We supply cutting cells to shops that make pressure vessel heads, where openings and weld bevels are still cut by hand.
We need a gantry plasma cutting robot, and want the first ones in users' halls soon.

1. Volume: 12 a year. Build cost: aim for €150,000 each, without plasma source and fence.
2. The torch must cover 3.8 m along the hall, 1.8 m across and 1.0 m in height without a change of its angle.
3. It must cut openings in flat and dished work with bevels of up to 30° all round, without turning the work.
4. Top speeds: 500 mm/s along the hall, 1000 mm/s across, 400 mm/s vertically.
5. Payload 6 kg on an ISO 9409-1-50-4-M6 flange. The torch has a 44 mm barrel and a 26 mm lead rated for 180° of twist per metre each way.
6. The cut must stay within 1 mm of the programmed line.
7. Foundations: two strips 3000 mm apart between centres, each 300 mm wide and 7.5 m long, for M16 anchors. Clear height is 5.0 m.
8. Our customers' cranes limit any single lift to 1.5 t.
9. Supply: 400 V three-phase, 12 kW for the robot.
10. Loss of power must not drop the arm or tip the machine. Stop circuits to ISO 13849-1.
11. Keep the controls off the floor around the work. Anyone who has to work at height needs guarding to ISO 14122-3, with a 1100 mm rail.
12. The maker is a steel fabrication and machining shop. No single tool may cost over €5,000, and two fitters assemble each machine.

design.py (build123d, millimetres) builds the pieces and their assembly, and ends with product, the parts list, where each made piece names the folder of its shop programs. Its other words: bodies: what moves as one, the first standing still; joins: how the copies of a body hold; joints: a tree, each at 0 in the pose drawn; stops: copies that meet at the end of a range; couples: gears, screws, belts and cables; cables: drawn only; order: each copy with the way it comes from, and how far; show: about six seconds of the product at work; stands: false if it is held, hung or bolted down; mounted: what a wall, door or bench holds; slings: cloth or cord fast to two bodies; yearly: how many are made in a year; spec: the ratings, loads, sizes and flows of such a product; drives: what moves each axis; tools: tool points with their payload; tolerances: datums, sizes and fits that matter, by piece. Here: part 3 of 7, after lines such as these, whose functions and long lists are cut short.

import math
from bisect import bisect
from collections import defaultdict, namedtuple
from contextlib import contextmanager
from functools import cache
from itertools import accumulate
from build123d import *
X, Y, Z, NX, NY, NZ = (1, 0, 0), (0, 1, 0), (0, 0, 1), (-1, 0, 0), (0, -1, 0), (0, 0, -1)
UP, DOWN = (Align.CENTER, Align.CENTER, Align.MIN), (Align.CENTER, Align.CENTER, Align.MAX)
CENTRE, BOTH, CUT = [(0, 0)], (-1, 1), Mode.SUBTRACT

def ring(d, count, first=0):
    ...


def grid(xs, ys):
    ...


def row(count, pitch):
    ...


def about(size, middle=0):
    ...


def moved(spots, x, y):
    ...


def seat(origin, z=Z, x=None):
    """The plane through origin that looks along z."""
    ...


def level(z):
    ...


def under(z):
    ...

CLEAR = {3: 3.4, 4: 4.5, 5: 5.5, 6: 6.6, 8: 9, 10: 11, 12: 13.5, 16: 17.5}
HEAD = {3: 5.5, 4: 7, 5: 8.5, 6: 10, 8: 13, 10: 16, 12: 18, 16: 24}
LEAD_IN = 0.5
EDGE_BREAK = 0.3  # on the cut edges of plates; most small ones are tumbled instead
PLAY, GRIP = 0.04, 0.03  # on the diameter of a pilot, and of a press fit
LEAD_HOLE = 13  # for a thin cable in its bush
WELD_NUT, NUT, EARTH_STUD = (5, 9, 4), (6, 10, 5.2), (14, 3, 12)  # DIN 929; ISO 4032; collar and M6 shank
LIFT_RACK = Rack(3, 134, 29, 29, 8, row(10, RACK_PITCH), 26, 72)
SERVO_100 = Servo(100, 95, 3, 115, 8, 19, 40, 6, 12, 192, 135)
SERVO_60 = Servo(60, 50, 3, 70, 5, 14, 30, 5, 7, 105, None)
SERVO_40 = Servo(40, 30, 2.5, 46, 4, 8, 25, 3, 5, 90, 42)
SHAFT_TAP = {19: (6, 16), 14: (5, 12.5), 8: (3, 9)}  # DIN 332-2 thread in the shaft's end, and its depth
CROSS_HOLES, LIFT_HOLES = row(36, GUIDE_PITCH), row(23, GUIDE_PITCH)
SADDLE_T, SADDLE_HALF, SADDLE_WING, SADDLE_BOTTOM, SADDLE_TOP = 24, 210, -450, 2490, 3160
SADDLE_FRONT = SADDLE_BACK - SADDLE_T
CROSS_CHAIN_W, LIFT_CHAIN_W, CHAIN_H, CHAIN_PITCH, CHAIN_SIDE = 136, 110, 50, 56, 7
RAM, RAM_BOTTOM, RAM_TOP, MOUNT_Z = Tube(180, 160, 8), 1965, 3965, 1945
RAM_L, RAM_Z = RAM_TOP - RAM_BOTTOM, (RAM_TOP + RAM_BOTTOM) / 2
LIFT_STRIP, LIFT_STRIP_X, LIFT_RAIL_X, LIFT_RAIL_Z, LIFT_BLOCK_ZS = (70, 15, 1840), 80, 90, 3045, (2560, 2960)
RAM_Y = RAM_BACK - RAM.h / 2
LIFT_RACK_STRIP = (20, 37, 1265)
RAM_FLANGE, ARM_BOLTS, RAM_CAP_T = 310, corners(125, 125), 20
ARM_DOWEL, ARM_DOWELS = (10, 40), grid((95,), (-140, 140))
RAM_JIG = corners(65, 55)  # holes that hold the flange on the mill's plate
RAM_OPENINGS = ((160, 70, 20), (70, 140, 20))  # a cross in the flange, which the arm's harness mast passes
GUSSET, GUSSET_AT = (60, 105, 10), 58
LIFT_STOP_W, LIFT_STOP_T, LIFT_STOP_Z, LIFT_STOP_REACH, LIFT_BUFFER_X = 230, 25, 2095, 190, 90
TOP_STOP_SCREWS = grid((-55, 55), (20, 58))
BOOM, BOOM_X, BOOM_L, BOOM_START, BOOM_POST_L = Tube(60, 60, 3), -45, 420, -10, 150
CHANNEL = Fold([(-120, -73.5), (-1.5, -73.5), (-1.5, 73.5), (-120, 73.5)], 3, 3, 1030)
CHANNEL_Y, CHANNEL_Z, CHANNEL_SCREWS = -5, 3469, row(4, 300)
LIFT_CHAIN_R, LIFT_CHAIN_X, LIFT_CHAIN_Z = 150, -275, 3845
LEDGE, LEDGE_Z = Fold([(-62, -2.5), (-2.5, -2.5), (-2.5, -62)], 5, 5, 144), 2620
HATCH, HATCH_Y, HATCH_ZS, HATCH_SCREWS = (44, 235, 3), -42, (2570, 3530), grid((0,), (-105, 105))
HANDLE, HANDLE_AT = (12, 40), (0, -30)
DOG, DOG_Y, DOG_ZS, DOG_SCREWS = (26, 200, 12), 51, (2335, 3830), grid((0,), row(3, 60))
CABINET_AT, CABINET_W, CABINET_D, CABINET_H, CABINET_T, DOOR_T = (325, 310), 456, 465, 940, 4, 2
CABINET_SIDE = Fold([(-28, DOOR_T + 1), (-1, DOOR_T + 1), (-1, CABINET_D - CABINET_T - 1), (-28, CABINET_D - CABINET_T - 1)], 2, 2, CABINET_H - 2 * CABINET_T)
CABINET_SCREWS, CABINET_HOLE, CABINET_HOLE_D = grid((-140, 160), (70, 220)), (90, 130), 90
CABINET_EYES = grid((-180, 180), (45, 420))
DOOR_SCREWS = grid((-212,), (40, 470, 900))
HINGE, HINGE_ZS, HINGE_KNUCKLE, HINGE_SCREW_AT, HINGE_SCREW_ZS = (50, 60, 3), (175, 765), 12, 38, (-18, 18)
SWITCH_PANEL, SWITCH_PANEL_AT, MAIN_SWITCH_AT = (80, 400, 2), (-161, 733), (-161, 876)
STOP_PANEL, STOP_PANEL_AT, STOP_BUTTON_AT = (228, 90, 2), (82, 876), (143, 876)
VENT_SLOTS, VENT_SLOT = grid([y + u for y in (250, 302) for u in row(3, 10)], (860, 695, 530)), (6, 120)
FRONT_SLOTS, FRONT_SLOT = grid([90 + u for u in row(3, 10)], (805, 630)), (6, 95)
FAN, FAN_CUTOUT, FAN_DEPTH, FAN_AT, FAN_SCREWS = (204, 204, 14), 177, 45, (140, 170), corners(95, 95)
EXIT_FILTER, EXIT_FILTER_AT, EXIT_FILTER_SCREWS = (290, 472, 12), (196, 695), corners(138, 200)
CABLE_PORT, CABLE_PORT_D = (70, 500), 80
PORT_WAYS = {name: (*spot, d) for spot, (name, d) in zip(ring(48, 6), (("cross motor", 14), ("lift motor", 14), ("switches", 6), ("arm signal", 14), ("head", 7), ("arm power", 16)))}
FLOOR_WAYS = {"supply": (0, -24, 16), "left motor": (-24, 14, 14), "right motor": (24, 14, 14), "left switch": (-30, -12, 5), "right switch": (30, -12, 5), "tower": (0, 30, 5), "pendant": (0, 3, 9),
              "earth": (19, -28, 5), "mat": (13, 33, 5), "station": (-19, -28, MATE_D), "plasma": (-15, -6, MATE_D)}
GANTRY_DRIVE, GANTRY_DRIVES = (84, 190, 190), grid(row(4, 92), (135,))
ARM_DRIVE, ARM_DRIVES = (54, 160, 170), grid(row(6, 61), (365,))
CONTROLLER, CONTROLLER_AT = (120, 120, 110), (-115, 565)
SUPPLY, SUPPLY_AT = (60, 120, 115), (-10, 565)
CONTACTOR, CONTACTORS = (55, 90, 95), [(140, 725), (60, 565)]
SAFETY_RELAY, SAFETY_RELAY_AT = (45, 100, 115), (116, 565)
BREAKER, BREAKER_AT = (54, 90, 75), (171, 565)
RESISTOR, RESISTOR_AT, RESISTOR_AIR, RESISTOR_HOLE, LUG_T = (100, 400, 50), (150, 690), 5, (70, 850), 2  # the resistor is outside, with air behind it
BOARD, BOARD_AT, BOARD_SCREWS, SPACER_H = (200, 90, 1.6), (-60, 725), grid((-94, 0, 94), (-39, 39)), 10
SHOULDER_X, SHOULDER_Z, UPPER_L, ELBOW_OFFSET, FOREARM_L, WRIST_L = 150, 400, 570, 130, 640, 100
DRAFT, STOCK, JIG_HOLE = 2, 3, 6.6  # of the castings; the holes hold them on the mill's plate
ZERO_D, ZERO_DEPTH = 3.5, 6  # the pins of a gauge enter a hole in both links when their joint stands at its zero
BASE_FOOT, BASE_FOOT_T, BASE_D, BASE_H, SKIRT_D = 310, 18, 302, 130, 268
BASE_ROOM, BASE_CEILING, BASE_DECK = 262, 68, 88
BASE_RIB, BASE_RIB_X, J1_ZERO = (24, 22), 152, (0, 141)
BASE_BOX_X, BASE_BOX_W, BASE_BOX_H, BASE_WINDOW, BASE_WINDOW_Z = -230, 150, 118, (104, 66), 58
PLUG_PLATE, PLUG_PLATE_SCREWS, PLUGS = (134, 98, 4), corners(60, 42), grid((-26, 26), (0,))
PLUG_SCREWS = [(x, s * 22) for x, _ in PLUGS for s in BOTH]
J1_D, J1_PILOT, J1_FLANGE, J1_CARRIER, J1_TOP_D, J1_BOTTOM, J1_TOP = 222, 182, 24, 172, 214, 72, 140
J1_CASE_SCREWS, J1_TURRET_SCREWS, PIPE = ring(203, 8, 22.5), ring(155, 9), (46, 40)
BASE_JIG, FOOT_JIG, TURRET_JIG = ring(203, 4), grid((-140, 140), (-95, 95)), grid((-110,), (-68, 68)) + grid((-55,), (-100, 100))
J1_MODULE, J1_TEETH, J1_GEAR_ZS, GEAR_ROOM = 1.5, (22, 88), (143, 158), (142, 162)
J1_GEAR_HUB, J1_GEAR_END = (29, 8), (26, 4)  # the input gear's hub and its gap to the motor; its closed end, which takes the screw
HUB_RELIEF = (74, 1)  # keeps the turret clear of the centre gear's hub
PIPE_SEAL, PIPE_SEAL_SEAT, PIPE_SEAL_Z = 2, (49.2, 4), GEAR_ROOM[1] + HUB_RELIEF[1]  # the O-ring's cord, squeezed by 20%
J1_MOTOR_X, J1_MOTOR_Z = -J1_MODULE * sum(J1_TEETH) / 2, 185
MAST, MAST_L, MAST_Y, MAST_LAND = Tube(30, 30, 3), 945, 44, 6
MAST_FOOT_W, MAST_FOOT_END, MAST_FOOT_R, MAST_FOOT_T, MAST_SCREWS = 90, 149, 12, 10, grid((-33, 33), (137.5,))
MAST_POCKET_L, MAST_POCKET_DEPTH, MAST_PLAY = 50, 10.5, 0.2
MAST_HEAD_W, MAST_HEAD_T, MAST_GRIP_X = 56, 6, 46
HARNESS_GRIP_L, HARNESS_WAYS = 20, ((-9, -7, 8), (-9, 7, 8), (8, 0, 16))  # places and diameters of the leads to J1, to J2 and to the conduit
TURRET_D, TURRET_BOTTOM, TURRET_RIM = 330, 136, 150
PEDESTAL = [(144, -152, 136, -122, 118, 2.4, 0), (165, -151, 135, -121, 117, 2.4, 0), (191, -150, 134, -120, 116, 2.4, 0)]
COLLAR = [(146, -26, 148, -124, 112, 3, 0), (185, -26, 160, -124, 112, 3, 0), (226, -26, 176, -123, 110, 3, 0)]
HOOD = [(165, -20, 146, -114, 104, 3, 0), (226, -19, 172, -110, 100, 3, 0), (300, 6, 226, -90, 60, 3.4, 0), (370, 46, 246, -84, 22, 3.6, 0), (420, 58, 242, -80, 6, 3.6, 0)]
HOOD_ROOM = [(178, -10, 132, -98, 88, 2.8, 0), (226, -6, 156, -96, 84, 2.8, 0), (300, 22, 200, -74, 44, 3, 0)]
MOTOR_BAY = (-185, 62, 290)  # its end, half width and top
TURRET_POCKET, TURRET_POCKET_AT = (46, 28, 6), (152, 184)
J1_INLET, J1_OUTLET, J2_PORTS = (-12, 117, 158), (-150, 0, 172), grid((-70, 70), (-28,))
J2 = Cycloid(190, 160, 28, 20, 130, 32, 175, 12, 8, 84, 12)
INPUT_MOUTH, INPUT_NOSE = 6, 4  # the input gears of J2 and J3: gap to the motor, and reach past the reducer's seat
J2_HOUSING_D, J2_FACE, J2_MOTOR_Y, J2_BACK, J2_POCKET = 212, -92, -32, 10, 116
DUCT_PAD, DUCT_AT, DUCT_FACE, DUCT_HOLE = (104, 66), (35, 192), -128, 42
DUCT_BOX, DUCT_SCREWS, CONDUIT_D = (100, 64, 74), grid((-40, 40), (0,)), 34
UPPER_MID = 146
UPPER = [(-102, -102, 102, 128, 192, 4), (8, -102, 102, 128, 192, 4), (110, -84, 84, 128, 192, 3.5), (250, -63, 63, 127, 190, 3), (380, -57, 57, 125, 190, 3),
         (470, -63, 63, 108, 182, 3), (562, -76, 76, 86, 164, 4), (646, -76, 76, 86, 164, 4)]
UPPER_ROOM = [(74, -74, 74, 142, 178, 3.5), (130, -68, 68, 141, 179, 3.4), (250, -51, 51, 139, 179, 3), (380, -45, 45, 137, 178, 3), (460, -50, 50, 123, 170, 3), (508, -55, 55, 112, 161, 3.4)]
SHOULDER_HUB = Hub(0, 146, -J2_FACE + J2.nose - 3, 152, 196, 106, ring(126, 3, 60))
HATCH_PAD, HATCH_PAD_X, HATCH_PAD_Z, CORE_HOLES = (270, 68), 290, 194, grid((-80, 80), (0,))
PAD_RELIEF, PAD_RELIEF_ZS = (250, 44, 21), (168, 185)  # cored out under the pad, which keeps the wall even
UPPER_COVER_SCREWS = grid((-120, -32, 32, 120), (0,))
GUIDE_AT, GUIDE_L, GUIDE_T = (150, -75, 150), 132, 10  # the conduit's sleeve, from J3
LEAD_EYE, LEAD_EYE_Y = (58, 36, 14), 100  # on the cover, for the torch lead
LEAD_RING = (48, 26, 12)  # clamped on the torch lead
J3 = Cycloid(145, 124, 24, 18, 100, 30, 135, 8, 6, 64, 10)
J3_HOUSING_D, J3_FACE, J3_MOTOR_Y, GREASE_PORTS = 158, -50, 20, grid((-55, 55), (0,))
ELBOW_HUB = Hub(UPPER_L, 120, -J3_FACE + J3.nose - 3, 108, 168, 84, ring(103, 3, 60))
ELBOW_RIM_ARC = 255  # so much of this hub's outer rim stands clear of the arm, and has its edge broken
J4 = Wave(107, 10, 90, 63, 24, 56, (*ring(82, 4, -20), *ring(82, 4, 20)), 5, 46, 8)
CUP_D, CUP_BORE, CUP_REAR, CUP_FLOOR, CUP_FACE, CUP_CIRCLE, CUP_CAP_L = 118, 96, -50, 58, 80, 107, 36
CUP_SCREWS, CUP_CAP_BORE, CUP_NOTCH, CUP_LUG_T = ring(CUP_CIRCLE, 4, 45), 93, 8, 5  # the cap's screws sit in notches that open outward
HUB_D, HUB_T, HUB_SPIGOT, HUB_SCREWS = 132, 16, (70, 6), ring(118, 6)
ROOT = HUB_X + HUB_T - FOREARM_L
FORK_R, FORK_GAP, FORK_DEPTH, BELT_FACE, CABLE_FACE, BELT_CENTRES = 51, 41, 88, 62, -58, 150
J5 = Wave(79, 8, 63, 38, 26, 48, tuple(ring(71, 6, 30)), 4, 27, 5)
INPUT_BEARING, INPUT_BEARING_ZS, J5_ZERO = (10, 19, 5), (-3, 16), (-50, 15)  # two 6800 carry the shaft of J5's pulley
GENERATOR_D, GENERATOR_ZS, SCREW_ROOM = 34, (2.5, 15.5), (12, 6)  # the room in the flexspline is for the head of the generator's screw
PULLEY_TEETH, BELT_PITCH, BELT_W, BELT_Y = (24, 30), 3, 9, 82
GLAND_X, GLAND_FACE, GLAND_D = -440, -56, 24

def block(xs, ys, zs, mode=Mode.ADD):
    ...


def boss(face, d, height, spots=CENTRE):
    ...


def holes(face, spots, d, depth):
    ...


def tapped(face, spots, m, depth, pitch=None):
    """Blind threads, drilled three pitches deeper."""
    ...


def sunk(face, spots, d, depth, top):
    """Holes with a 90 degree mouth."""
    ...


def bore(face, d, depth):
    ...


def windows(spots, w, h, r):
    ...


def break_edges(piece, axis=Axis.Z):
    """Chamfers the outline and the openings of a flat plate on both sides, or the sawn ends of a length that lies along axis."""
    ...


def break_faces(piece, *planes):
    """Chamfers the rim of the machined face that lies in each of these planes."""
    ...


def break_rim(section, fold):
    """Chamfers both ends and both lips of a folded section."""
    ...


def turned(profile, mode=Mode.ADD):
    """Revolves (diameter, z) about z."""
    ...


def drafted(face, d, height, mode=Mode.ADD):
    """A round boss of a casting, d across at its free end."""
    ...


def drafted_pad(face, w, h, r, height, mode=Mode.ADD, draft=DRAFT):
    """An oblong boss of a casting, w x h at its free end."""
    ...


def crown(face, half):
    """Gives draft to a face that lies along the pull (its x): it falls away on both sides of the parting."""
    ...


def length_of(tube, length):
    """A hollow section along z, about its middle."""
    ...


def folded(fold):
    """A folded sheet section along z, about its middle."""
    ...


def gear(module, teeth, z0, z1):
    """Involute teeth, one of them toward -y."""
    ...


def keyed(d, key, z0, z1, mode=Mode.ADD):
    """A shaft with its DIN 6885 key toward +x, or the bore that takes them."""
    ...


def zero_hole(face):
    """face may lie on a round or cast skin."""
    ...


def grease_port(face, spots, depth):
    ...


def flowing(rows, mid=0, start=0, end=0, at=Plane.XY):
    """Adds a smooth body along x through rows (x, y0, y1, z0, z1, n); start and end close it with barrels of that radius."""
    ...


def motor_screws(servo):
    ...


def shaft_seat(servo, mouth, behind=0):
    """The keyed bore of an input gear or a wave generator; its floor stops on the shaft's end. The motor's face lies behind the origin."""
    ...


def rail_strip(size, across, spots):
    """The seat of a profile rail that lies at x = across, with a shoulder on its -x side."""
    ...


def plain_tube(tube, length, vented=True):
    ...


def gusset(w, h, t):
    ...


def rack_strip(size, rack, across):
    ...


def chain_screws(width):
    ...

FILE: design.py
# ---------------------------------------------------------------- Ram


@cache
def make_ram():
    right, left = seat((RAM.w / 2, 0, -RAM_Z), X), seat((-RAM.w / 2, CHANNEL_Y, CHANNEL_Z - RAM_Z), NX)
    with BuildPart() as ram:
        length_of(RAM, RAM_L)
        holes(left, grid((0,), CHANNEL_SCREWS), 6, RAM.wall)
        for z in HATCH_ZS:
            holes(right, moved([*HATCH_SCREWS, HANDLE_AT], HATCH_Y, z), 5, RAM.wall)
            holes(right, moved(grid((0,), (-65, 65)), HATCH_Y, z), 25, RAM.wall)
        for z in DOG_ZS:
            holes(right, moved(DOG_SCREWS, DOG_Y, z), 6, RAM.wall)
    return ram.part


@cache
def make_ram_flange():
    with BuildPart() as flange:
        with BuildSketch():
            RectangleRounded(RAM_FLANGE, RAM_FLANGE, 28)
            for opening in RAM_OPENINGS:
                windows(CENTRE, *opening)
        extrude(amount=RAM_BOTTOM - MOUNT_Z)
        break_edges(flange)
        holes(level(RAM_BOTTOM - MOUNT_Z), ARM_BOLTS, 16, RAM_BOTTOM - MOUNT_Z)
        holes(level(RAM_BOTTOM - MOUNT_Z), ARM_DOWELS, ARM_DOWEL[0] - GRIP, RAM_BOTTOM - MOUNT_Z)
        holes(level(RAM_BOTTOM - MOUNT_Z), RAM_JIG, JIG_HOLE, RAM_BOTTOM - MOUNT_Z)
    return flange.part


@cache
def make_ram_gusset():
    return gusset(*GUSSET)


@cache
def make_ram_cap():
    with BuildPart() as cap:
        with BuildSketch():
            RectangleRounded(RAM.w, RAM.h, 2 * RAM.wall)
        extrude(amount=RAM_CAP_T)
        holes(level(RAM_CAP_T), TOP_STOP_SCREWS, 16, RAM_CAP_T)
    return cap.part


@cache
def make_lift_strip():
    return rail_strip(LIFT_STRIP, LIFT_RAIL_X - LIFT_STRIP_X, LIFT_HOLES)


@cache
def make_lift_rack_strip():
    return rack_strip(LIFT_RACK_STRIP, LIFT_RACK, 0)


LIFT_BUFFERS = grid((-LIFT_BUFFER_X, LIFT_BUFFER_X), (SADDLE_FRONT + SADDLE_T / 2 - RAM_Y,))


@cache
def make_bottom_stop():
    """Embraces the back of the ram."""
    with BuildPart() as stop:
        with BuildSketch():
            with Locations((0, LIFT_STOP_REACH / 2)):
                RectangleRounded(LIFT_STOP_W, LIFT_STOP_REACH, 6)
            windows(CENTRE, RAM.w + 0.6, RAM.h, 2 * RAM.wall)
        extrude(amount=LIFT_STOP_T)
        break_edges(stop)
        holes(level(LIFT_STOP_T), LIFT_BUFFERS, 8, LIFT_STOP_T)
    return stop.part

@cache
def make_top_stop():
    """Keeps the ram from dropping out of the carriage; it yields at 34 kN, ten times the weight of ram and arm. The lift chain passes its narrow end."""
    with BuildPart() as stop:
        with BuildSketch() as outline:
            flank = [(RAM.w / 2, 0), (RAM.w / 2, RAM.h / 2), (LIFT_STOP_W / 2, RAM.h / 2 + 30), (LIFT_STOP_W / 2, LIFT_STOP_REACH)]
            Polygon(*flank, *[(-x, y) for x, y in flank[::-1]], align=None)
            fillet(outline.vertices(), 6)
        extrude(amount=LIFT_STOP_T)
        break_edges(stop)
        holes(level(LIFT_STOP_T), TOP_STOP_SCREWS, CLEAR[16], LIFT_STOP_T)
        holes(level(LIFT_STOP_T), LIFT_BUFFERS, 8, LIFT_STOP_T)
    return stop.part


@cache
def make_boom():
    return plain_tube(BOOM, BOOM_L, vented=False)


@cache
def make_boom_post():
    return plain_tube(BOOM, BOOM_POST_L, vented=False)


@cache
def make_chain_channel():
    with BuildPart() as channel:
        folded(CHANNEL)
        break_rim(channel, CHANNEL)
        holes(seat((0, 0, 0), X), grid((0,), CHANNEL_SCREWS), CLEAR[6], CHANNEL.t)
    return channel.part


@cache
def make_chain_ledge():
    with BuildPart() as ledge:
        folded(LEDGE)
        with BuildSketch(seat((-40, 0, 0), Y)):
            RectangleRounded(34, LIFT_CHAIN_W - 2 * CHAIN_SIDE, 8)
        extrude(amount=-LEDGE.t, mode=CUT)
        holes(seat((LIFT_CHAIN_X + LIFT_CHAIN_R + RAM.w / 2, 0, 0), Y), chain_screws(LIFT_CHAIN_W), 5, LEDGE.t)
    return ledge.part


@cache
def make_ram_hatch():
    with BuildPart() as hatch:
        with BuildSketch():
            RectangleRounded(*HATCH[:2], 4)
        extrude(amount=HATCH[2])
        holes(level(HATCH[2]), [*HATCH_SCREWS, HANDLE_AT], CLEAR[5], HATCH[2])
    return hatch.part


@cache
def make_hatch_handle():
    d, length = HANDLE
    with BuildPart() as handle:
        turned([(0, -10), (5, -10), (5, 0), (d - 2, 0), (d, length - 3), (d - 4, length), (0, length)])
    return handle.part


@cache
def make_ram_dog():
    with BuildPart() as dog:
        with BuildSketch():
            RectangleRounded(*DOG[:2], 3)
        extrude(amount=DOG[2])
        sunk(level(DOG[2]), DOG_SCREWS, CLEAR[6], DOG[2], 13.5)
    return dog.part


# ---------------------------------------------------------------- Control cabinet


def lugs(size, spots=CENTRE):
    """The screws above and below a unit on the back wall."""
    return [(x, y + s * (size[1] / 2 + 8)) for x, y in spots for s in BOTH]


WALL_UNITS = ((GANTRY_DRIVE, GANTRY_DRIVES), (ARM_DRIVE, ARM_DRIVES), (CONTROLLER, [CONTROLLER_AT]), (SUPPLY, [SUPPLY_AT]), (CONTACTOR, CONTACTORS),
              (SAFETY_RELAY, [SAFETY_RELAY_AT]), (BREAKER, [BREAKER_AT]))


def cabinet_lid(floor):
    with BuildPart() as lid:
        block(about(CABINET_W), (DOOR_T, CABINET_D - CABINET_T), (0, CABINET_T))
        break_edges(lid)
        if floor:
            holes(level(CABINET_T), [CABINET_HOLE], CABINET_HOLE_D, CABINET_T)
            holes(level(CABINET_T), CABINET_SCREWS, CLEAR[6], CABINET_T)
        else:
            holes(level(CABINET_T), CABINET_EYES, CLEAR[8], CABINET_T)
    return lid.part


@cache
def make_cabinet_floor():
    return cabinet_lid(floor=True)


@cache
def make_cabinet_roof():
    return cabinet_lid(floor=False)


def hinge_screws(across):
    return grid((across,), [z + rise for z in HINGE_ZS for rise in HINGE_SCREW_ZS])


def cabinet_side(right):
    """The left one is the same section upside down."""
    up = 1 if right else -1
    wall, spot = seat((0, 0, 0), X), lambda spots: [(y, up * (z - CABINET_H / 2)) for y, z in spots]
    with BuildPart() as side:
        folded(CABINET_SIDE)
        break_rim(side, CABINET_SIDE)
        with BuildSketch(wall):
            if right:
                for slots, size in ((VENT_SLOTS, VENT_SLOT), (FRONT_SLOTS, FRONT_SLOT)):
                    with Locations(*spot(slots)):
                        RectangleRounded(*size, 2)
            else:
                with Locations(*spot([FAN_AT])):
                    RectangleRounded(FAN_CUTOUT, FAN_CUTOUT, 8)
        extrude(amount=-CABINET_SIDE.t, mode=CUT)
        chamfer([edge for face in side.faces().filter_by(Axis.X) for opening in face.inner_wires() for edge in opening.edges()], EDGE_BREAK)
        if right:
            holes(wall, spot(moved(EXIT_FILTER_SCREWS, *EXIT_FILTER_AT)), CLEAR[4], CABINET_SIDE.t)
            holes(wall, spot(hinge_screws(HINGE_SCREW_AT)), CLEAR[5], CABINET_SIDE.t)
        else:
            holes(wall, spot([CABLE_PORT]), CABLE_PORT_D, CABINET_SIDE.t)
            holes(wall, spot(moved(FAN_SCREWS, *FAN_AT)), CLEAR[4], CABINET_SIDE.t)
            holes(seat((0, DOOR_T, 0), NY), spot([(-x - CABINET_W / 2, z) for x, z in DOOR_SCREWS]), CLEAR[5], CABINET_SIDE.t)
    return side.part


@cache
def make_cabinet_right_side():
    return cabinet_side(right=True)


@cache
def make_cabinet_left_side():
    return cabinet_side(right=False)


@cache
def make_cabinet_back():
    with BuildPart() as back:
        block(about(CABINET_W), (0, CABINET_H), (-CABINET_T, 0))
        break_edges(back)
        holes(level(0), [spot for unit in WALL_UNITS for spot in lugs(*unit)] + lugs(RESISTOR, [RESISTOR_AT]), 4, CABINET_T)
        holes(level(0), [RESISTOR_HOLE], LEAD_HOLE, CABINET_T)
        holes(level(0), moved(BOARD_SCREWS, *BOARD_AT), 3, CABINET_T)
    return back.part


def panel_screws(size):
    return grid((0,), about(size[1] - 24)) if size[1] > size[0] else grid(about(size[0] - 24), (0,))


PANEL_SCREWS = moved(panel_screws(SWITCH_PANEL), *SWITCH_PANEL_AT) + moved(panel_screws(STOP_PANEL), *STOP_PANEL_AT)
DOOR_HINGE_SCREWS = hinge_screws(CABINET_W / 2 - HINGE_SCREW_AT)


@cache
def make_cabinet_door():
    with BuildPart() as door:
        block(about(CABINET_W), (0, CABINET_H), (-DOOR_T, 0))
        break_edges(door)
        holes(level(0), DOOR_SCREWS + PANEL_SCREWS + DOOR_HINGE_SCREWS, CLEAR[5], DOOR_T)
        holes(level(0), [MAIN_SWITCH_AT, STOP_BUTTON_AT], 22.5, DOOR_T)
    return door.part


@cache
def make_door_hinge():
    leaf, high, t = HINGE
    with BuildPart() as knuckle:
        block((-leaf, t), (-t, 0), about(high))
        block((0, t), (-t, leaf), about(high))
        boss(level(-high / 2), HINGE_KNUCKLE, high, [(1.5 * t, -1.5 * t)])
        holes(seat((0, -t, 0), NY), grid((-HINGE_SCREW_AT,), HINGE_SCREW_ZS), CLEAR[5], t)
        holes(seat((t, 0, 0), X), grid((HINGE_SCREW_AT,), HINGE_SCREW_ZS), CLEAR[5], t)
    return knuckle.part


def door_panel(size, at, control):
    with BuildPart() as panel:
        with BuildSketch():
            RectangleRounded(*size[:2], 4)
        extrude(amount=size[2])
        break_edges(panel)
        holes(level(size[2]), moved([control], -at[0], -at[1]), 22.5, size[2])
        holes(level(size[2]), panel_screws(size), CLEAR[5], size[2])
    return panel.part


@cache
def make_switch_panel():
    return door_panel(SWITCH_PANEL, SWITCH_PANEL_AT, MAIN_SWITCH_AT)


@cache
def make_stop_panel():
    return door_panel(STOP_PANEL, STOP_PANEL_AT, STOP_BUTTON_AT)


@cache
def make_main_switch():
    with BuildPart() as switch:
        with BuildSketch():
            RectangleRounded(64, 64, 5)
        extrude(amount=8)
        boss(level(8), 48, 8)
        block(about(12), about(54), (8, 32))
        boss(under(0), 22, 22)
    return switch.part


@cache
def make_stop_button():
    with BuildPart() as button:
        turned([(0, -22), (22, -22), (22, 0), (56, 0), (56, 2), (30, 2), (30, 12), (22, 12), (22, 18), (40, 20), (40, 28), (28, 33), (0, 34)])
    return button.part


@cache
def make_contact_block():
    """Screws onto the neck of a 22 mm switch behind the door."""
    with BuildPart() as contacts:
        block(about(44), about(50), (-62, 0))
        holes(level(0), CENTRE, 22, 20)
        boss(under(-62), 7, 4, grid((-13, 0, 13), (-17, 17)))
    return contacts.part


@cache
def make_wall_unit(size, fins=0, stand_off=0):
    """A case with two lugs, terminals on its front and, on a drive, a heat sink."""
    w, h, deep = size
    with BuildPart() as unit:
        block(about(w), about(h), (0, deep - 12))
        block(about(min(w, 30)), about(h + 32), (0, LUG_T))
        if stand_off:
            block(about(w), about(h - 20), (0, stand_off), CUT)
        for y in (-0.3 * h, 0.3 * h):
            block(about(0.6 * w), about(0.22 * h, y), (deep - 12, deep))
        for k in range(fins):
            block((-w / 2, -w / 4), about(h), about(5, 14 + 11 * k), CUT)
        holes(level(LUG_T), lugs(size), CLEAR[4], LUG_T)
    return unit.part


@cache
def make_fan():
    """Its louvre and filter mat stand outside on z = 0; the wheel is inside."""
    w, h, t = FAN
    with BuildPart() as fan:
        with BuildSketch():
            RectangleRounded(w, h, 5)
        extrude(amount=t)
        with BuildSketch():
            RectangleRounded(FAN_CUTOUT - 1, FAN_CUTOUT - 1, 12)
            Circle(80, mode=CUT)
            Circle(30)
            with PolarLocations(55, 7):
                Rectangle(62, 5, rotation=20)
        extrude(amount=-FAN_DEPTH)
        for y in row(8, 20):
            block(about(w - 40), about(10, y), (t - 5, t), CUT)
        holes(under(0), FAN_SCREWS, 4, t - 2)
    return fan.part


@cache
def make_exit_filter():
    """A mat in a frame, behind all the slots of the right side."""
    w, h, t = EXIT_FILTER
    with BuildPart() as cassette:
        Box(w, h, t, align=UP)
        for zs in ((0, 3), (t - 2, t)):
            block(about(w - 28), about(h - 16), zs, CUT)
        holes(level(t), EXIT_FILTER_SCREWS, 4, t)
    return cassette.part


@cache
def make_brake_board():
    with BuildPart() as board:
        Box(*BOARD, align=UP)
        holes(level(BOARD[2]), BOARD_SCREWS, 3.2, BOARD[2])
    return board.part


@cache
def make_nut(m, flats, high):
    with BuildPart() as nut:
        with BuildSketch():
            RegularPolygon(flats / 2, 6, major_radius=False)
            Circle(m / 2, mode=CUT)
        extrude(amount=high)
    return nut.part


@cache
def make_earth_stud():
    d, collar, shank = EARTH_STUD
    with BuildPart() as stud:
        turned([(0, 0), (d, 0), (d, collar), (6, collar), (6, collar + shank), (0, collar + shank)])
    return stud.part


@cache
def make_bush(d, length):
    """Lines a hole of diameter d that cables pass."""
    with BuildPart() as bush:
        turned([(d - 4, 2), (d + 5, 2), (d + 6, 0), (d + 0.2, 0), (d + 0.2, 1 - length), (d - 1, -length), (d - 4, -length)])
    return bush.part


def entry_plate(d, length, ways):
    """Shuts a hole of diameter d, and grips each cable that passes."""
    with BuildPart() as plate:
        turned([(0, 2), (d + 5, 2), (d + 6, 0), (d + 0.2, 0), (d + 0.2, 1 - length), (d - 1, -length), (0, -length)])
        for x, y, cable_d in ways:
            holes(level(2), [(x, y)], cable_d, length + 2)
    return plate.part


@cache
def make_port_entry():
    return entry_plate(CABLE_PORT_D, 6, PORT_WAYS.values())


@cache
def make_floor_entry():
    return entry_plate(CABINET_HOLE_D, 9, FLOOR_WAYS.values())


@cache
def make_spacer():
    with BuildPart() as spacer:
        with BuildSketch():
            RegularPolygon(2.75, 6, major_radius=False)
        extrude(amount=SPACER_H)
        boss(under(0), 3, 5)
        holes(level(SPACER_H), CENTRE, 3, 7)
    return spacer.part


# ---------------------------------------------------------------- Arm

BASE_REAR = seat((BASE_BOX_X, 0, BASE_WINDOW_Z), NX)
MAST_POCKET = (MAST_FOOT_W + 2 * MAST_PLAY, MAST_POCKET_L, MAST_FOOT_R + MAST_PLAY)
MAST_SEAT = seat((0, MAST_FOOT_END + MAST_PLAY - MAST_POCKET_L / 2, MAST_POCKET_DEPTH), NZ)
J1_MOTOR_SEAT = seat((J1_MOTOR_X, 0, J1_MOTOR_Z))
J2_SEAT, J2_MOTOR_SEAT = seat((SHOULDER_X, J2_FACE, SHOULDER_Z), NY), seat((SHOULDER_X, J2_MOTOR_Y, SHOULDER_Z), Y)
DUCT_SEAT = seat((DUCT_AT[0], DUCT_FACE, DUCT_AT[1]), NY)
UPPER_COVER_SEAT = seat((HATCH_PAD_X, 0, HATCH_PAD_Z))
J3_SEAT, J3_MOTOR_SEAT = seat((0, J3_FACE, 0), NY), seat((0, J3_MOTOR_Y, 0), Y)
J4_SEAT, J4_MOTOR_SEAT, CUP_MOUTH = (seat((x, 0, ELBOW_OFFSET), way) for x, way in ((CUP_FACE, X), (CUP_FLOOR, NX), (CUP_REAR, NX)))
ROOT_SEAT, BELT_SEAT, CABLE_SEAT = seat((ROOT, 0, 0), NX), seat((0, BELT_FACE, 0), Y), seat((0, CABLE_FACE, 0), NY)
GLAND_SEAT = seat((GLAND_X, GLAND_FACE, 0), NY)
J1_PORT_SEATS, J2_PORT_SEAT = (seat(J1_INLET, Y), seat(J1_OUTLET, NX)), seat((SHOULDER_X, J2_BACK, SHOULDER_Z), Y)
TURRET_POCKET_SEAT = seat((TURRET_POCKET_AT[0], 0, TURRET_POCKET_AT[1]), X)


def case_screws(unit):
    return ring(unit.circle, unit.count, 180 / unit.count)


def output_screws(unit):
    return ring(unit.out_circle, 6)


@cache
def base_pattern():
    with BuildPart() as outer:
        drafted_pad(level(-STOCK), BASE_FOOT, BASE_FOOT, 28, BASE_FOOT_T + 2 * STOCK)
        drafted(level(-STOCK), BASE_D - 8, BASE_H + STOCK)
        drafted_pad(seat((BASE_RIB_X, 0, -STOCK)), *BASE_RIB, 6, BASE_H - 2)
        drafted_pad(seat(((BASE_BOX_X - STOCK - 100) / 2, 0, -STOCK)), -BASE_BOX_X + STOCK - 100, BASE_BOX_W, 8, BASE_BOX_H + STOCK, draft=1.2)
        drafted(under(BASE_H), SKIRT_D, BASE_H - BASE_DECK - STOCK - 4, CUT)
        drafted(under(BASE_H), J1_D + 12, BASE_H - BASE_DECK - STOCK, CUT)
    return outer.part


@cache
def base_core():
    with BuildPart() as core:
        drafted(level(-STOCK), BASE_ROOM, BASE_CEILING)
        drafted(under(-STOCK), BASE_ROOM + 1.5, 40)
        drafted(level(0), J1_PILOT - 2 * STOCK - 4, BASE_H + 20)
        drafted_pad(seat((-188, 0, 14)), 58, BASE_WINDOW[0] + 8, 8, BASE_BOX_H - 28)
        drafted_pad(seat((-150, 0, 14)), 70, BASE_WINDOW[0] - 14, 8, BASE_CEILING - 22)
    return core.part


@cache
def make_arm_base():
    with BuildPart() as base:
        add(base_pattern())
        add(base_core(), mode=CUT)
        block((-300, 200), (-200, 200), (-10, 0), CUT)
        holes(level(BASE_FOOT_T + 2 * STOCK), ARM_BOLTS, 38, 2 * STOCK)
        holes(level(BASE_FOOT_T), ARM_BOLTS, CLEAR[16], BASE_FOOT_T)
        holes(level(BASE_DECK + 2 * STOCK), CENTRE, J1_D + 6, 2 * STOCK)
        bore(level(BASE_DECK), J1_PILOT, BASE_DECK - 50)
        holes(under(50), J1_CASE_SCREWS, 20, BASE_CEILING - 50)
        holes(level(BASE_DECK), J1_CASE_SCREWS, CLEAR[10], BASE_DECK - BASE_CEILING)
        holes(level(BASE_DECK), BASE_JIG, JIG_HOLE, BASE_DECK - 50)
        holes(level(BASE_H), FOOT_JIG, JIG_HOLE, BASE_H)
        holes(level(BASE_H), ARM_DOWELS, ARM_DOWEL[0], BASE_H)
        zero_hole(seat((*J1_ZERO, BASE_H)))
        block((-300, BASE_BOX_X), (-200, 200), (0, BASE_H), CUT)
        with BuildSketch(BASE_REAR):
            RectangleRounded(*BASE_WINDOW, 10)
        extrude(amount=-20, mode=CUT)
        tapped(BASE_REAR, PLUG_PLATE_SCREWS, 5, 9)
        with BuildSketch(MAST_SEAT):
            RectangleRounded(*MAST_POCKET)
        extrude(amount=MAST_POCKET_DEPTH, mode=CUT)
        tapped(seat((0, 0, MAST_POCKET_DEPTH), NZ, NX), MAST_SCREWS, 6, 12)
        break_faces(base, level(0), BASE_REAR)
    return base.part


@cache
def make_mast_foot():
    """Lies in a pocket of the base's mounting face, clear of the ram's flange."""
    length = MAST_FOOT_END - MAST_Y + MAST.h / 2 + MAST_LAND
    with BuildPart() as foot:
        with BuildSketch(), Locations((0, MAST_FOOT_END - length / 2)):
            RectangleRounded(MAST_FOOT_W, length, MAST_FOOT_R)
        extrude(amount=MAST_FOOT_T)
        break_edges(foot)
        sunk(level(MAST_FOOT_T), MAST_SCREWS, CLEAR[6], MAST_FOOT_T, 13.5)
    return foot.part


@cache
def make_harness_mast():
    return plain_tube(MAST, MAST_L)


@cache
def make_mast_head():
    """The harness rises through one grip, bows over, and hangs from the other."""
    reach = MAST_Y + MAST.h / 2 + MAST_LAND
    with BuildPart() as head:
        with BuildSketch():
            SlotCenterToCenter(2 * MAST_GRIP_X, MAST_HEAD_W)
            with Locations((0, reach / 2)):
                RectangleRounded(MAST.w + 2 * MAST_LAND, reach, 2 * MAST.wall + MAST_LAND)
        extrude(amount=MAST_HEAD_T)
        holes(level(MAST_HEAD_T), grid((-MAST_GRIP_X, MAST_GRIP_X), (0,)), PIPE[1], MAST_HEAD_T)
    return head.part


@cache
def make_harness_grip():
    return entry_plate(PIPE[1], HARNESS_GRIP_L, HARNESS_WAYS)


@cache
def make_plug_plate():
    with BuildPart() as plate:
        with BuildSketch():
            RectangleRounded(*PLUG_PLATE[:2], 5)
        extrude(amount=PLUG_PLATE[2])
        holes(level(PLUG_PLATE[2]), PLUGS, 32, PLUG_PLATE[2])
        holes(level(PLUG_PLATE[2]), PLUG_PLATE_SCREWS, CLEAR[5], PLUG_PLATE[2])
        holes(level(PLUG_PLATE[2]), PLUG_SCREWS, 4, PLUG_PLATE[2])
    return plate.part


@cache
def make_arm_connector():
    with BuildPart() as plug:
        with BuildSketch():
            RectangleRounded(40, 54, 6)
        extrude(amount=4)
        turned([(0, -12), (31, -12), (31, 4), (34, 4), (34, 14), (36, 14), (36, 30), (32, 32), (32, 48), (22, 60), (0, 60)])
        holes(level(4), grid((0,), (-22, 22)), CLEAR[4], 4)
    return plug.part


@cache
def make_j1_reducer_case():
    with BuildPart() as case:
        top = BASE_DECK + J1_FLANGE
        turned([(J1_CARRIER + 0.1, J1_BOTTOM), (J1_PILOT - 1, J1_BOTTOM), (J1_PILOT - PLAY, J1_BOTTOM + 1), (J1_PILOT - PLAY, BASE_DECK), (J1_D, BASE_DECK), (J1_D, top), (J1_PILOT + 8, top),
                (J1_PILOT + 8, J1_TOP - 12.1), (J1_CARRIER + 0.1, J1_TOP - 12.1), (J1_CARRIER + 0.1, top), (J1_PILOT, top), (J1_PILOT, BASE_DECK + 4), (J1_CARRIER + 0.1, BASE_DECK + 4)])
        holes(level(top), J1_CASE_SCREWS, 10, J1_FLANGE)
    return case.part


@cache
def make_j1_reducer_carrier():
    with BuildPart() as carrier:
        top = BASE_DECK + J1_FLANGE - 0.1
        turned([(PIPE[1], J1_BOTTOM), (J1_CARRIER, J1_BOTTOM), (J1_CARRIER, BASE_DECK + 4.1), (J1_PILOT - 0.1, BASE_DECK + 4.1), (J1_PILOT - 0.1, top), (J1_CARRIER, top), (J1_CARRIER, J1_TOP - 12),
                (J1_TOP_D - PLAY, J1_TOP - 12), (J1_TOP_D - PLAY, J1_TOP - 0.5), (J1_TOP_D - 1, J1_TOP), (70, J1_TOP), (70, J1_TOP - 20.1), (PIPE[0], J1_TOP - 20.1), (PIPE[0], J1_MOTOR_Z - 10), (PIPE[1], J1_MOTOR_Z - 10)])
        holes(level(J1_TOP), J1_TURRET_SCREWS, CLEAR[8], J1_TOP - J1_BOTTOM)
    return carrier.part


@cache
def make_pipe_seal():
    with BuildPart() as seal:
        Torus((PIPE[0] + PIPE_SEAL) / 2, PIPE_SEAL / 2)
    return seal.part


@cache
def make_j1_centre_gear():
    with BuildPart() as wheel:
        gear(J1_MODULE, J1_TEETH[1], *J1_GEAR_ZS)
        boss(level(J1_TOP - 20), 69.9, GEAR_ROOM[1] - J1_TOP + 19.9)
        holes(level(GEAR_ROOM[1]), CENTRE, PIPE[0] + 0.1, 60)
    return wheel.part


@cache
def make_j1_input_gear():
    (hub, mouth), (end, t), (m, _) = J1_GEAR_HUB, J1_GEAR_END, SHAFT_TAP[SERVO_100.shaft]
    with BuildPart() as pinion:
        near, far = J1_MOTOR_Z - J1_GEAR_ZS[1], J1_MOTOR_Z - J1_GEAR_ZS[0]
        gear(J1_MODULE, J1_TEETH[0], near, far)
        boss(level(mouth), hub, near - mouth)
        boss(level(SERVO_100.shaft_l), end, t)
        shaft_seat(SERVO_100, mouth)
        sunk(level(SERVO_100.shaft_l + t), CENTRE, CLEAR[m], t, 2.24 * m)
    return pinion.part


@cache
def turret_pattern():
    upright = Plane(origin=(0, 0, 0), x_dir=Z, z_dir=Y)
    with BuildPart() as outer:
        turned([(0, TURRET_BOTTOM - 8), (TURRET_D - 12, TURRET_BOTTOM - 8), (TURRET_D, TURRET_BOTTOM), (TURRET_D, TURRET_RIM - 4), (TURRET_D - 6, TURRET_RIM), (0, TURRET_RIM + 12)])
        crown(seat((0, 0, TURRET_BOTTOM - 5.5), NZ, Y), TURRET_D / 2 + 2)
        for rows in (PEDESTAL, COLLAR):
            flowing(rows, at=upright)
            crown(seat((0, 0, rows[-1][0] - 0.5), Z, Y), TURRET_D / 2)
        flowing(HOOD, at=upright)
        drafted(seat((SHOULDER_X, 0, SHOULDER_Z), NY), J2_HOUSING_D - 6, STOCK - J2_FACE)
        with Locations(seat((SHOULDER_X, 0, SHOULDER_Z), Y)):
            Cone(J2_HOUSING_D / 2 - 3 + (STOCK - J2_FACE) * math.tan(math.radians(DRAFT)), J2_HOUSING_D / 2 - 8, J2_BACK, align=UP)
        drafted_pad(seat((DUCT_AT[0], -60, DUCT_AT[1]), NY), *DUCT_PAD, 10, STOCK - DUCT_FACE - 60)
        drafted(seat((SHOULDER_X, J2_FACE - STOCK, SHOULDER_Z), Y), J2.pilot - 2 * STOCK - 4, J2.pilot_l + 2, CUT)
    return outer.part


@cache
def turret_pocket_core():
    with BuildPart() as core:
        drafted_pad(seat((SHOULDER_X, 90, SHOULDER_Z), NY), J2_POCKET, J2_POCKET, 14, 90 - J2_MOTOR_Y - STOCK)
    return core.part


@cache
def turret_core():
    with BuildPart() as core:
        flowing(HOOD_ROOM, at=Plane(origin=(0, 0, 0), x_dir=Z, z_dir=Y))
        end, half, top = MOTOR_BAY
        for way in (Y, NY):
            drafted_pad(seat(((end + 40) / 2, 0, (J1_MOTOR_Z + 4 + top) / 2), way), 40 - end, top - J1_MOTOR_Z - 4, 6, half)
        drafted(seat((DUCT_AT[0], -50, DUCT_AT[1] + 6), NY), DUCT_HOLE, 110)
    return core.part


@cache
def make_turret():
    with BuildPart() as turret:
        add(turret_pattern())
        add([turret_core(), turret_pocket_core()], mode=CUT)
        block((-200, 200), (-200, 200), (100, TURRET_BOTTOM), CUT)
        bore(under(TURRET_BOTTOM), J1_TOP_D, J1_TOP - TURRET_BOTTOM)
        holes(under(J1_TOP), CENTRE, GEAR_ROOM[0], GEAR_ROOM[1] - J1_TOP)
        holes(under(J1_TOP), CENTRE, PIPE[0] + 1, J1_MOTOR_Z - J1_TOP + 5)
        holes(under(GEAR_ROOM[1]), CENTRE, *HUB_RELIEF)
        bore(under(PIPE_SEAL_Z), *PIPE_SEAL_SEAT)
        holes(under(J1_TOP), [(J1_MOTOR_X, 0)], 42, J1_MOTOR_Z - J1_TOP)
        tapped(under(J1_TOP), J1_TURRET_SCREWS, 8, 16)
        holes(under(TURRET_BOTTOM), TURRET_JIG, JIG_HOLE, 60)
        with BuildSketch(J1_MOTOR_SEAT):
            RectangleRounded(SERVO_100.frame + 8, SERVO_100.frame + 8, 10)
        extrude(amount=2 * STOCK, mode=CUT)
        chamfer(turret.edges(Select.NEW).filter_by(lambda edge: edge.center().Z > J1_MOTOR_Z + 1), EDGE_BREAK)
        bore(J1_MOTOR_SEAT, SERVO_100.pilot, SERVO_100.pilot_l + 1)
        tapped(J1_MOTOR_SEAT, motor_screws(SERVO_100), 8, 16)
        holes(J2_SEAT.offset(2 * STOCK), CENTRE, J2_HOUSING_D + 2, 2 * STOCK)
        bore(J2_SEAT, J2.pilot, J2.pilot_l + 2)
        tapped(J2_SEAT, case_screws(J2), J2.screw, 18)
        holes(J2_SEAT, CENTRE, 42, J2_MOTOR_Y - J2_FACE)
        with BuildSketch(J2_MOTOR_SEAT):
            RectangleRounded(J2_POCKET - 4, J2_POCKET - 4, 12)
        extrude(amount=2 * STOCK, mode=CUT)
        bore(J2_MOTOR_SEAT, SERVO_100.pilot, SERVO_100.pilot_l + 1)
        tapped(J2_MOTOR_SEAT, motor_screws(SERVO_100), 8, 16)
        block((-100, 150), (DUCT_FACE - 10, DUCT_FACE), (DUCT_AT[1] - 35, DUCT_AT[1] + 45), CUT)
        tapped(DUCT_SEAT, DUCT_SCREWS, 5, 10)
        with BuildSketch(TURRET_POCKET_SEAT):
            RectangleRounded(*TURRET_POCKET)
        extrude(amount=20, mode=CUT)
        chamfer(turret.edges(Select.NEW), EDGE_BREAK)
        for face in J1_PORT_SEATS:
            grease_port(face, CENTRE, 52)
        grease_port(J2_PORT_SEAT, J2_PORTS, J2_BACK - J2_FACE)
        holes(seat((*J1_ZERO, TURRET_BOTTOM), NZ), CENTRE, ZERO_D, 20)
        zero_hole(seat((SHOULDER_X + J2_HOUSING_D / 2 - 2, J2_FACE + 25, SHOULDER_Z), X))
        break_faces(turret, level(TURRET_BOTTOM), J2_SEAT, DUCT_SEAT)
    return turret.part


@cache
def make_duct_box():
    """Leads the harness out of the turret into the conduit."""
    w, h, deep = DUCT_BOX
    with BuildPart() as box:
        with BuildSketch():
            RectangleRounded(w, h, 9)
        extrude(amount=deep)
        fillet(box.faces().sort_by(Axis.Z)[-1].edges(), 5)
        with BuildSketch():
            RectangleRounded(w - 36, h - 8, 6)
        extrude(amount=deep - 4, mode=CUT)
        holes(seat((-8, h / 2, 46), Y), CENTRE, CONDUIT_D + 3, 10)
        holes(level(deep), DUCT_SCREWS, CLEAR[5], deep)
        holes(level(deep), DUCT_SCREWS, 10, deep - 12)
    return box.part


@cache
def make_cycloid_case(unit):
    with BuildPart() as case:
        turned([(unit.out + 0.1, -unit.pilot_l), (unit.pilot - 2, -unit.pilot_l), (unit.pilot - PLAY, 1 - unit.pilot_l), (unit.pilot - PLAY, 0), (unit.d, 0), (unit.d, unit.flange), (unit.out + 16, unit.flange),
                (unit.out + 16, unit.flange + 6), (unit.out + 0.1, unit.flange + 6), (unit.out + 0.1, 12), (unit.out + 12, 12), (unit.out + 12, -12), (unit.out + 0.1, -12)])
        holes(level(unit.flange), case_screws(unit), CLEAR[unit.screw], unit.flange)
    return case.part

@cache
def make_cycloid_output(unit):
    with BuildPart() as output:
        turned([(0, 4.1), (20.1, 4.1), (20.1, 12 - unit.pilot_l), (34, 12 - unit.pilot_l), (34, 2 - unit.pilot_l), (unit.out, 2 - unit.pilot_l), (unit.out, -11.9), (unit.out + 11.9, -11.9), (unit.out + 11.9, 11.9),
                (unit.out - PLAY, 11.9), (unit.out - PLAY, unit.nose - 0.5), (unit.out - 1, unit.nose), (0, unit.nose)])
        holes(level(unit.nose), output_screws(unit), unit.out_screw, 21)
    return output.part


@cache
def make_cycloid_input(servo, reach):
    """The input gear on the motor's shaft; reach runs from the motor's face to the reducer's."""
    (m, _), end = SHAFT_TAP[servo.shaft], reach + INPUT_NOSE
    with BuildPart() as shaft:
        turned([(0, INPUT_MOUTH), (servo.shaft + 13, INPUT_MOUTH), (servo.shaft + 13, servo.shaft_l + 3), (20, servo.shaft_l + 3), (20, end - LEAD_IN), (20 - 2 * LEAD_IN, end), (0, end)])
        shaft_seat(servo, INPUT_MOUTH)
        holes(level(end), CENTRE, CLEAR[m], end)
        holes(level(end), CENTRE, HEAD[m] + 1, m)
    return shaft.part


@cache
def upper_arm_pattern():
    with BuildPart() as outer:
        flowing(UPPER, UPPER_MID, start=UPPER[0][2], end=UPPER[-1][2])
        for hub in (SHOULDER_HUB, ELBOW_HUB):
            drafted(seat((hub.x, 0, UPPER_MID), NZ), hub.d - 4, UPPER_MID - hub.inner + STOCK)
            drafted(seat((hub.x, 0, UPPER_MID - 4)), hub.d - 4, hub.outer + STOCK - UPPER_MID + 4)
        drafted_pad(seat((HATCH_PAD_X, 0, UPPER_MID + 14)), *HATCH_PAD, HATCH_PAD[1] / 2 - 2, HATCH_PAD_Z + STOCK - UPPER_MID - 14)
        drafted(seat((0, 0, SHOULDER_HUB.outer + STOCK), NZ), SHOULDER_HUB.recess + 2, SHOULDER_HUB.outer - SHOULDER_HUB.floor, CUT)
    return outer.part


@cache
def upper_arm_core():
    with BuildPart() as core:
        flowing(UPPER_ROOM, UPPER_MID)
        low, high = PAD_RELIEF_ZS
        drafted_pad(seat((HATCH_PAD_X, 0, low)), *PAD_RELIEF, high - low, draft=45)
        for x, y in CORE_HOLES:
            drafted(seat((HATCH_PAD_X + x, y, UPPER_MID + 6)), 42, 80)
    return core.part


@cache
def upper_arm_elbow_core():
    with BuildPart() as core:
        drafted(seat((UPPER_L, 0, ELBOW_HUB.outer + STOCK), NZ), ELBOW_HUB.recess + 2, ELBOW_HUB.outer - ELBOW_HUB.floor)
    return core.part


@cache
def make_upper_arm():
    with BuildPart() as arm:
        add(upper_arm_pattern())
        add([upper_arm_core(), upper_arm_elbow_core()], mode=CUT)
        for hub, unit, end in ((SHOULDER_HUB, J2, UPPER[0]), (ELBOW_HUB, J3, UPPER[-1])):
            inner, outer, floor = seat((hub.x, 0, hub.inner), NZ), seat((hub.x, 0, hub.outer)), seat((hub.x, 0, hub.floor))
            holes(inner.offset(2 * STOCK), CENTRE, hub.d + 2, 2 * STOCK)
            bore(inner, unit.out, 3)
            holes(outer.offset(2 * STOCK), CENTRE, hub.d + 2, 2 * STOCK)
            holes(floor.offset(2 * STOCK), CENTRE, hub.recess, 2 * STOCK)
            holes(floor, output_screws(unit), CLEAR[unit.out_screw], 40)
            tapped(outer, hub.screws, 4, 9)
            zero_hole(seat((hub.x, end[1], UPPER_MID + 6), NY))
        block(about(HATCH_PAD[0] + 8, HATCH_PAD_X), (-50, 50), (HATCH_PAD_Z, HATCH_PAD_Z + 10), CUT)
        holes(UPPER_COVER_SEAT, UPPER_COVER_SCREWS, 4, 20)
        holes(UPPER_COVER_SEAT, CORE_HOLES, JIG_HOLE, 80)
        break_faces(arm, level(SHOULDER_HUB.inner), level(SHOULDER_HUB.outer), level(ELBOW_HUB.inner), UPPER_COVER_SEAT)
        rim = ELBOW_HUB.d / 2 - 2 + STOCK * math.tan(math.radians(DRAFT))
        with BuildSketch(Pos(UPPER_L, 0, ELBOW_HUB.outer) * Rot(90, -ELBOW_RIM_ARC / 2, 0)):
            Polygon((rim - 2 * EDGE_BREAK, EDGE_BREAK), (rim + EDGE_BREAK, -2 * EDGE_BREAK), (rim + EDGE_BREAK, EDGE_BREAK), align=None)
        revolve(axis=Axis((UPPER_L, 0, 0), Z), revolution_arc=ELBOW_RIM_ARC, mode=CUT)
    return arm.part


@cache
def make_shoulder_cap():
    with BuildPart() as cap:
        d = SHOULDER_HUB.d - 6
        turned([(SHOULDER_HUB.recess, 0), (d, 0), (d, 3), (d - 3, 5), (d - 26, 5), (d - 44, 8), (0, 8), (0, 4), (SHOULDER_HUB.recess - 14, 4)])
        holes(level(5), SHOULDER_HUB.screws, CLEAR[4], 5)
    return cap.part


@cache
def make_upper_arm_cover():
    """Shuts the core holes, and carries the conduit's clip and the torch lead's eye."""
    d, way, t = LEAD_EYE
    with BuildPart() as cover:
        with BuildSketch():
            SlotOverall(HATCH_PAD[0] - 4, HATCH_PAD[1] - 4)
        extrude(amount=5)
        chamfer(cover.faces().sort_by(Axis.Z)[-1].edges(), 1.5)
        with BuildSketch(Plane.YZ):
            with Locations((0, 25)):
                RectangleRounded(50, 48, 14)
                Circle(CONDUIT_D / 2 + 1.5, mode=CUT)
        extrude(amount=24, both=True)
        block(about(48), (20, LEAD_EYE_Y), (0, t))
        boss(level(0), d, t, [(0, LEAD_EYE_Y)])
        sunk(level(t), [(0, LEAD_EYE_Y)], way, t, way + 8)
        holes(level(5), UPPER_COVER_SCREWS, CLEAR[4], 5)
    return cover.part


@cache
def make_lead_stop_ring():
    """Rests against the eye and sets the length of the torch lead's loop; the lead still turns in the eye."""
    d, way, t = LEAD_RING
    with BuildPart() as stop:
        turned([(way, 0), (d, 0), (d, t - 3), (d - 6, t), (way, t)])
    return stop.part


@cache
def make_conduit_guide():
    """Caps the elbow hub and holds the conduit's end."""
    x, y, z = GUIDE_AT[0], GUIDE_AT[1], GUIDE_AT[2] - ELBOW_HUB.outer
    with BuildPart() as guide:
        with BuildSketch():
            Circle(ELBOW_HUB.d / 2 - 3)
            Polygon((0, -50), (x - 45, y - 20), (x + 20, y - 20), (x + 20, y + 20), (20, 50), align=None)
        extrude(amount=GUIDE_T)
        with BuildSketch(seat((x - GUIDE_L / 2, y, z), X)):
            RectangleRounded(66, 70, 24)
        sleeve = extrude(amount=GUIDE_L, mode=Mode.PRIVATE)
        add(sleeve.fillet(12, sleeve.faces().filter_by(Axis.X).edges()))
        holes(seat((x + GUIDE_L / 2, y, z), X), CENTRE, CONDUIT_D + 3, GUIDE_L + 12)
        holes(level(GUIDE_T), ELBOW_HUB.screws, CLEAR[4], GUIDE_T)
    return guide.part


@cache
def elbow_pattern():
    with BuildPart() as outer:
        boss(CUP_MOUTH.offset(5).reverse(), CUP_D, CUP_FACE - CUP_REAR + 10)
        for face in (CUP_MOUTH, J4_SEAT):
            crown(face.offset(STOCK + 0.5), CUP_D / 2 + 2)
        drafted(seat((0, 0, 0), NY), J3_HOUSING_D - 4, STOCK - J3_FACE)
        with Locations(seat((0, 0, 0), Y)):
            Cone(J3_HOUSING_D / 2 - 2 + (STOCK - J3_FACE) * math.tan(math.radians(DRAFT)), J3_HOUSING_D / 2 - 14, J3_MOTOR_Y + STOCK, align=UP)
        flowing([(40, -52, 58, -30, 17, 3), (75, -44, 64, -32, 28, 3), (115, -42, 70, -40, 40, 3)], at=Plane(origin=(0, 0, 0), x_dir=Z, z_dir=Y))
        drafted(seat((0, J3_FACE - STOCK, 0), Y), J3.pilot - 2 * STOCK - 4, J3.pilot_l + 2, CUT)
    return outer.part


@cache
def elbow_core():
    with BuildPart() as core:
        boss(J4_MOTOR_SEAT.offset(STOCK), CUP_BORE, CUP_FLOOR - CUP_REAR + 50)
        boss(seat((0, 0, ELBOW_OFFSET), X), SERVO_60.pilot - 2 * STOCK, CUP_FACE + 35)
    return core.part


@cache
def make_elbow():
    with BuildPart() as elbow:
        add(elbow_pattern())
        add(elbow_core(), mode=CUT)
        holes(J3_SEAT.offset(2 * STOCK), CENTRE, J3_HOUSING_D + 2, 2 * STOCK)
        bore(J3_SEAT, J3.pilot, J3.pilot_l + 2)
        tapped(J3_SEAT, case_screws(J3), J3.screw, 14)
        holes(J3_SEAT, CENTRE, 34, J3_MOTOR_Y - J3_FACE)
        holes(J3_MOTOR_SEAT.offset(2 * STOCK), CENTRE, 92, 2 * STOCK)
        bore(J3_MOTOR_SEAT, SERVO_60.pilot, SERVO_60.pilot_l + 1)
        tapped(J3_MOTOR_SEAT, motor_screws(SERVO_60), 5, 12)
        grease_port(J3_MOTOR_SEAT.offset(STOCK), GREASE_PORTS, J3_MOTOR_Y - J3_FACE)
        zero_hole(seat((J3_HOUSING_D / 2 - 2, J3_FACE + 15, 0), X))
        zero_hole(seat((CUP_FACE - 11, 0, ELBOW_OFFSET + CUP_D / 2)))
        holes(J4_SEAT.offset(2 * STOCK), CENTRE, CUP_D + 4, 2 * STOCK)
        bore(J4_SEAT, J4.pilot, 5)
        holes(J4_SEAT, CENTRE, SERVO_60.pilot, CUP_FACE - CUP_FLOOR + STOCK)
        holes(J4_SEAT, J4.spots, CLEAR[J4.screw], CUP_FACE - CUP_FLOOR)
        holes(J4_SEAT, motor_screws(SERVO_60), 5, CUP_FACE - CUP_FLOOR)
        holes(J4_MOTOR_SEAT.offset(2 * STOCK), CENTRE, CUP_BORE - 2, 2 * STOCK)
        holes(CUP_MOUTH.offset(2 * STOCK), CENTRE, CUP_D + 2, 2 * STOCK)
        tapped(CUP_MOUTH, CUP_SCREWS, 4, 9)
        break_faces(elbow, J3_SEAT, J4_SEAT, CUP_MOUTH)
    return elbow.part


@cache
def make_elbow_cap():
    with BuildPart() as cap:
        Cylinder(CUP_D / 2, CUP_CAP_L, align=UP)
        fillet(cap.faces().sort_by(Axis.Z)[-1].edges(), 22)
        turned([(0, 0), (CUP_CAP_BORE, 0), (CUP_CAP_BORE, CUP_CAP_L - 16), (CUP_CAP_BORE - 24, CUP_CAP_L - 4), (0, CUP_CAP_L - 4)], CUT)
        holes(level(CUP_CAP_L), CENTRE, 18, 5)
        holes(level(CUP_CAP_L), CUP_SCREWS, CLEAR[4], CUP_CAP_L)
        with BuildSketch(level(CUP_LUG_T)), PolarLocations(CUP_D / 2, len(CUP_SCREWS), 45):
            SlotCenterToCenter(CUP_D - CUP_CIRCLE, CUP_NOTCH)
        extrude(amount=CUP_CAP_L, mode=CUT)
    return cap.part


def input_seat(face):
    """For the outer ring of a bearing of the input shaft."""
    _, outside, width = INPUT_BEARING
    holes(face, CENTRE, outside, width)
    holes(face, CENTRE, outside - 3, width + 1)


@cache
def make_wave_case(unit, threaded=False, shafted=False):
    """Circular spline and the outer ring of the crossed roller bearing."""
    way = 0 if shafted else GENERATOR_D + 1
    with BuildPart() as case:
        end = unit.flange + unit.nose - 4
        turned([(way, -4), (unit.pilot - 1, -4), (unit.pilot - PLAY, -3.5), (unit.pilot - PLAY, 0), (unit.d, 0), (unit.d, unit.flange), (unit.body - PLAY, unit.flange), (unit.body - PLAY, end - 0.5), (unit.body - 1, end),
                (unit.out + 0.1, end), (unit.out + 0.1, end - 4), (unit.out + 10, end - 4), (unit.out + 10, 2), (way, 2)])
        holes(level(unit.flange), unit.spots, unit.screw if threaded else CLEAR[unit.screw], unit.flange)
        if shafted:
            input_seat(level(INPUT_BEARING_ZS[0] + INPUT_BEARING[2]))
    return case.part


@cache
def make_wave_output(unit, shafted=False):
    """Flexspline and the inner ring."""
    floor = INPUT_BEARING_ZS[1]
    with BuildPart() as output:
        end = unit.flange + unit.nose
        turned([(0, floor), (GENERATOR_D + 0.1, floor), (GENERATOR_D + 0.1, 2.1), (unit.out + 9.9, 2.1), (unit.out + 9.9, end - 8.1), (unit.out - PLAY, end - 8.1), (unit.out - PLAY, end - 0.5), (unit.out - 1, end), (0, end)])
        holes(level(end), output_screws(unit), unit.out_screw, 13)
        if shafted:
            input_seat(under(floor))
        else:
            holes(under(floor), CENTRE, *SCREW_ROOM)
    return output.part


@cache
def make_wave_generator(servo=None, reach=0):
    """With a bore for a motor whose face lies reach behind the flange, or with a shaft of its own between two bearings."""
    (d, _, width), (near, far), (low, high) = INPUT_BEARING, INPUT_BEARING_ZS, GENERATOR_ZS
    with BuildPart() as generator:
        turned([(0, low), (GENERATOR_D, low), (GENERATOR_D, high - LEAD_IN), (GENERATOR_D - 2 * LEAD_IN, high), (0, high)])
        if servo:
            boss(level(-4), 26, low + 4)
            shaft_seat(servo, -4, reach)
            holes(level(high), CENTRE, CLEAR[SHAFT_TAP[servo.shaft][0]], high)
        else:
            boss(level(near + width), d + 2.5, far - near - width)
            boss(level(-6), d, far + width + 6)
            keyed(SERVO_40.shaft, SERVO_40.key, BELT_FACE + J5.flange - BELT_Y - 6, -6)
    return generator.part


@cache
def make_forearm_hub():
    with BuildPart() as hub:
        d, top = HUB_SPIGOT[0] - PLAY, HUB_T + HUB_SPIGOT[1]
        turned([(20, 2), (J4.out, 2), (J4.out, LEAD_IN), (J4.out + 1, 0), (HUB_D - 2, 0), (HUB_D, 1), (HUB_D, HUB_T - 0.5), (HUB_D - 1, HUB_T), (d, HUB_T), (d, top - 1), (d - 2, top), (20, top)])
        holes(level(top), output_screws(J4), CLEAR[J4.out_screw], top)
        holes(level(HUB_T), HUB_SCREWS, CLEAR[5], HUB_T)
        zero_hole(seat((0, HUB_D / 2, HUB_T / 2), Y))
    return hub.part
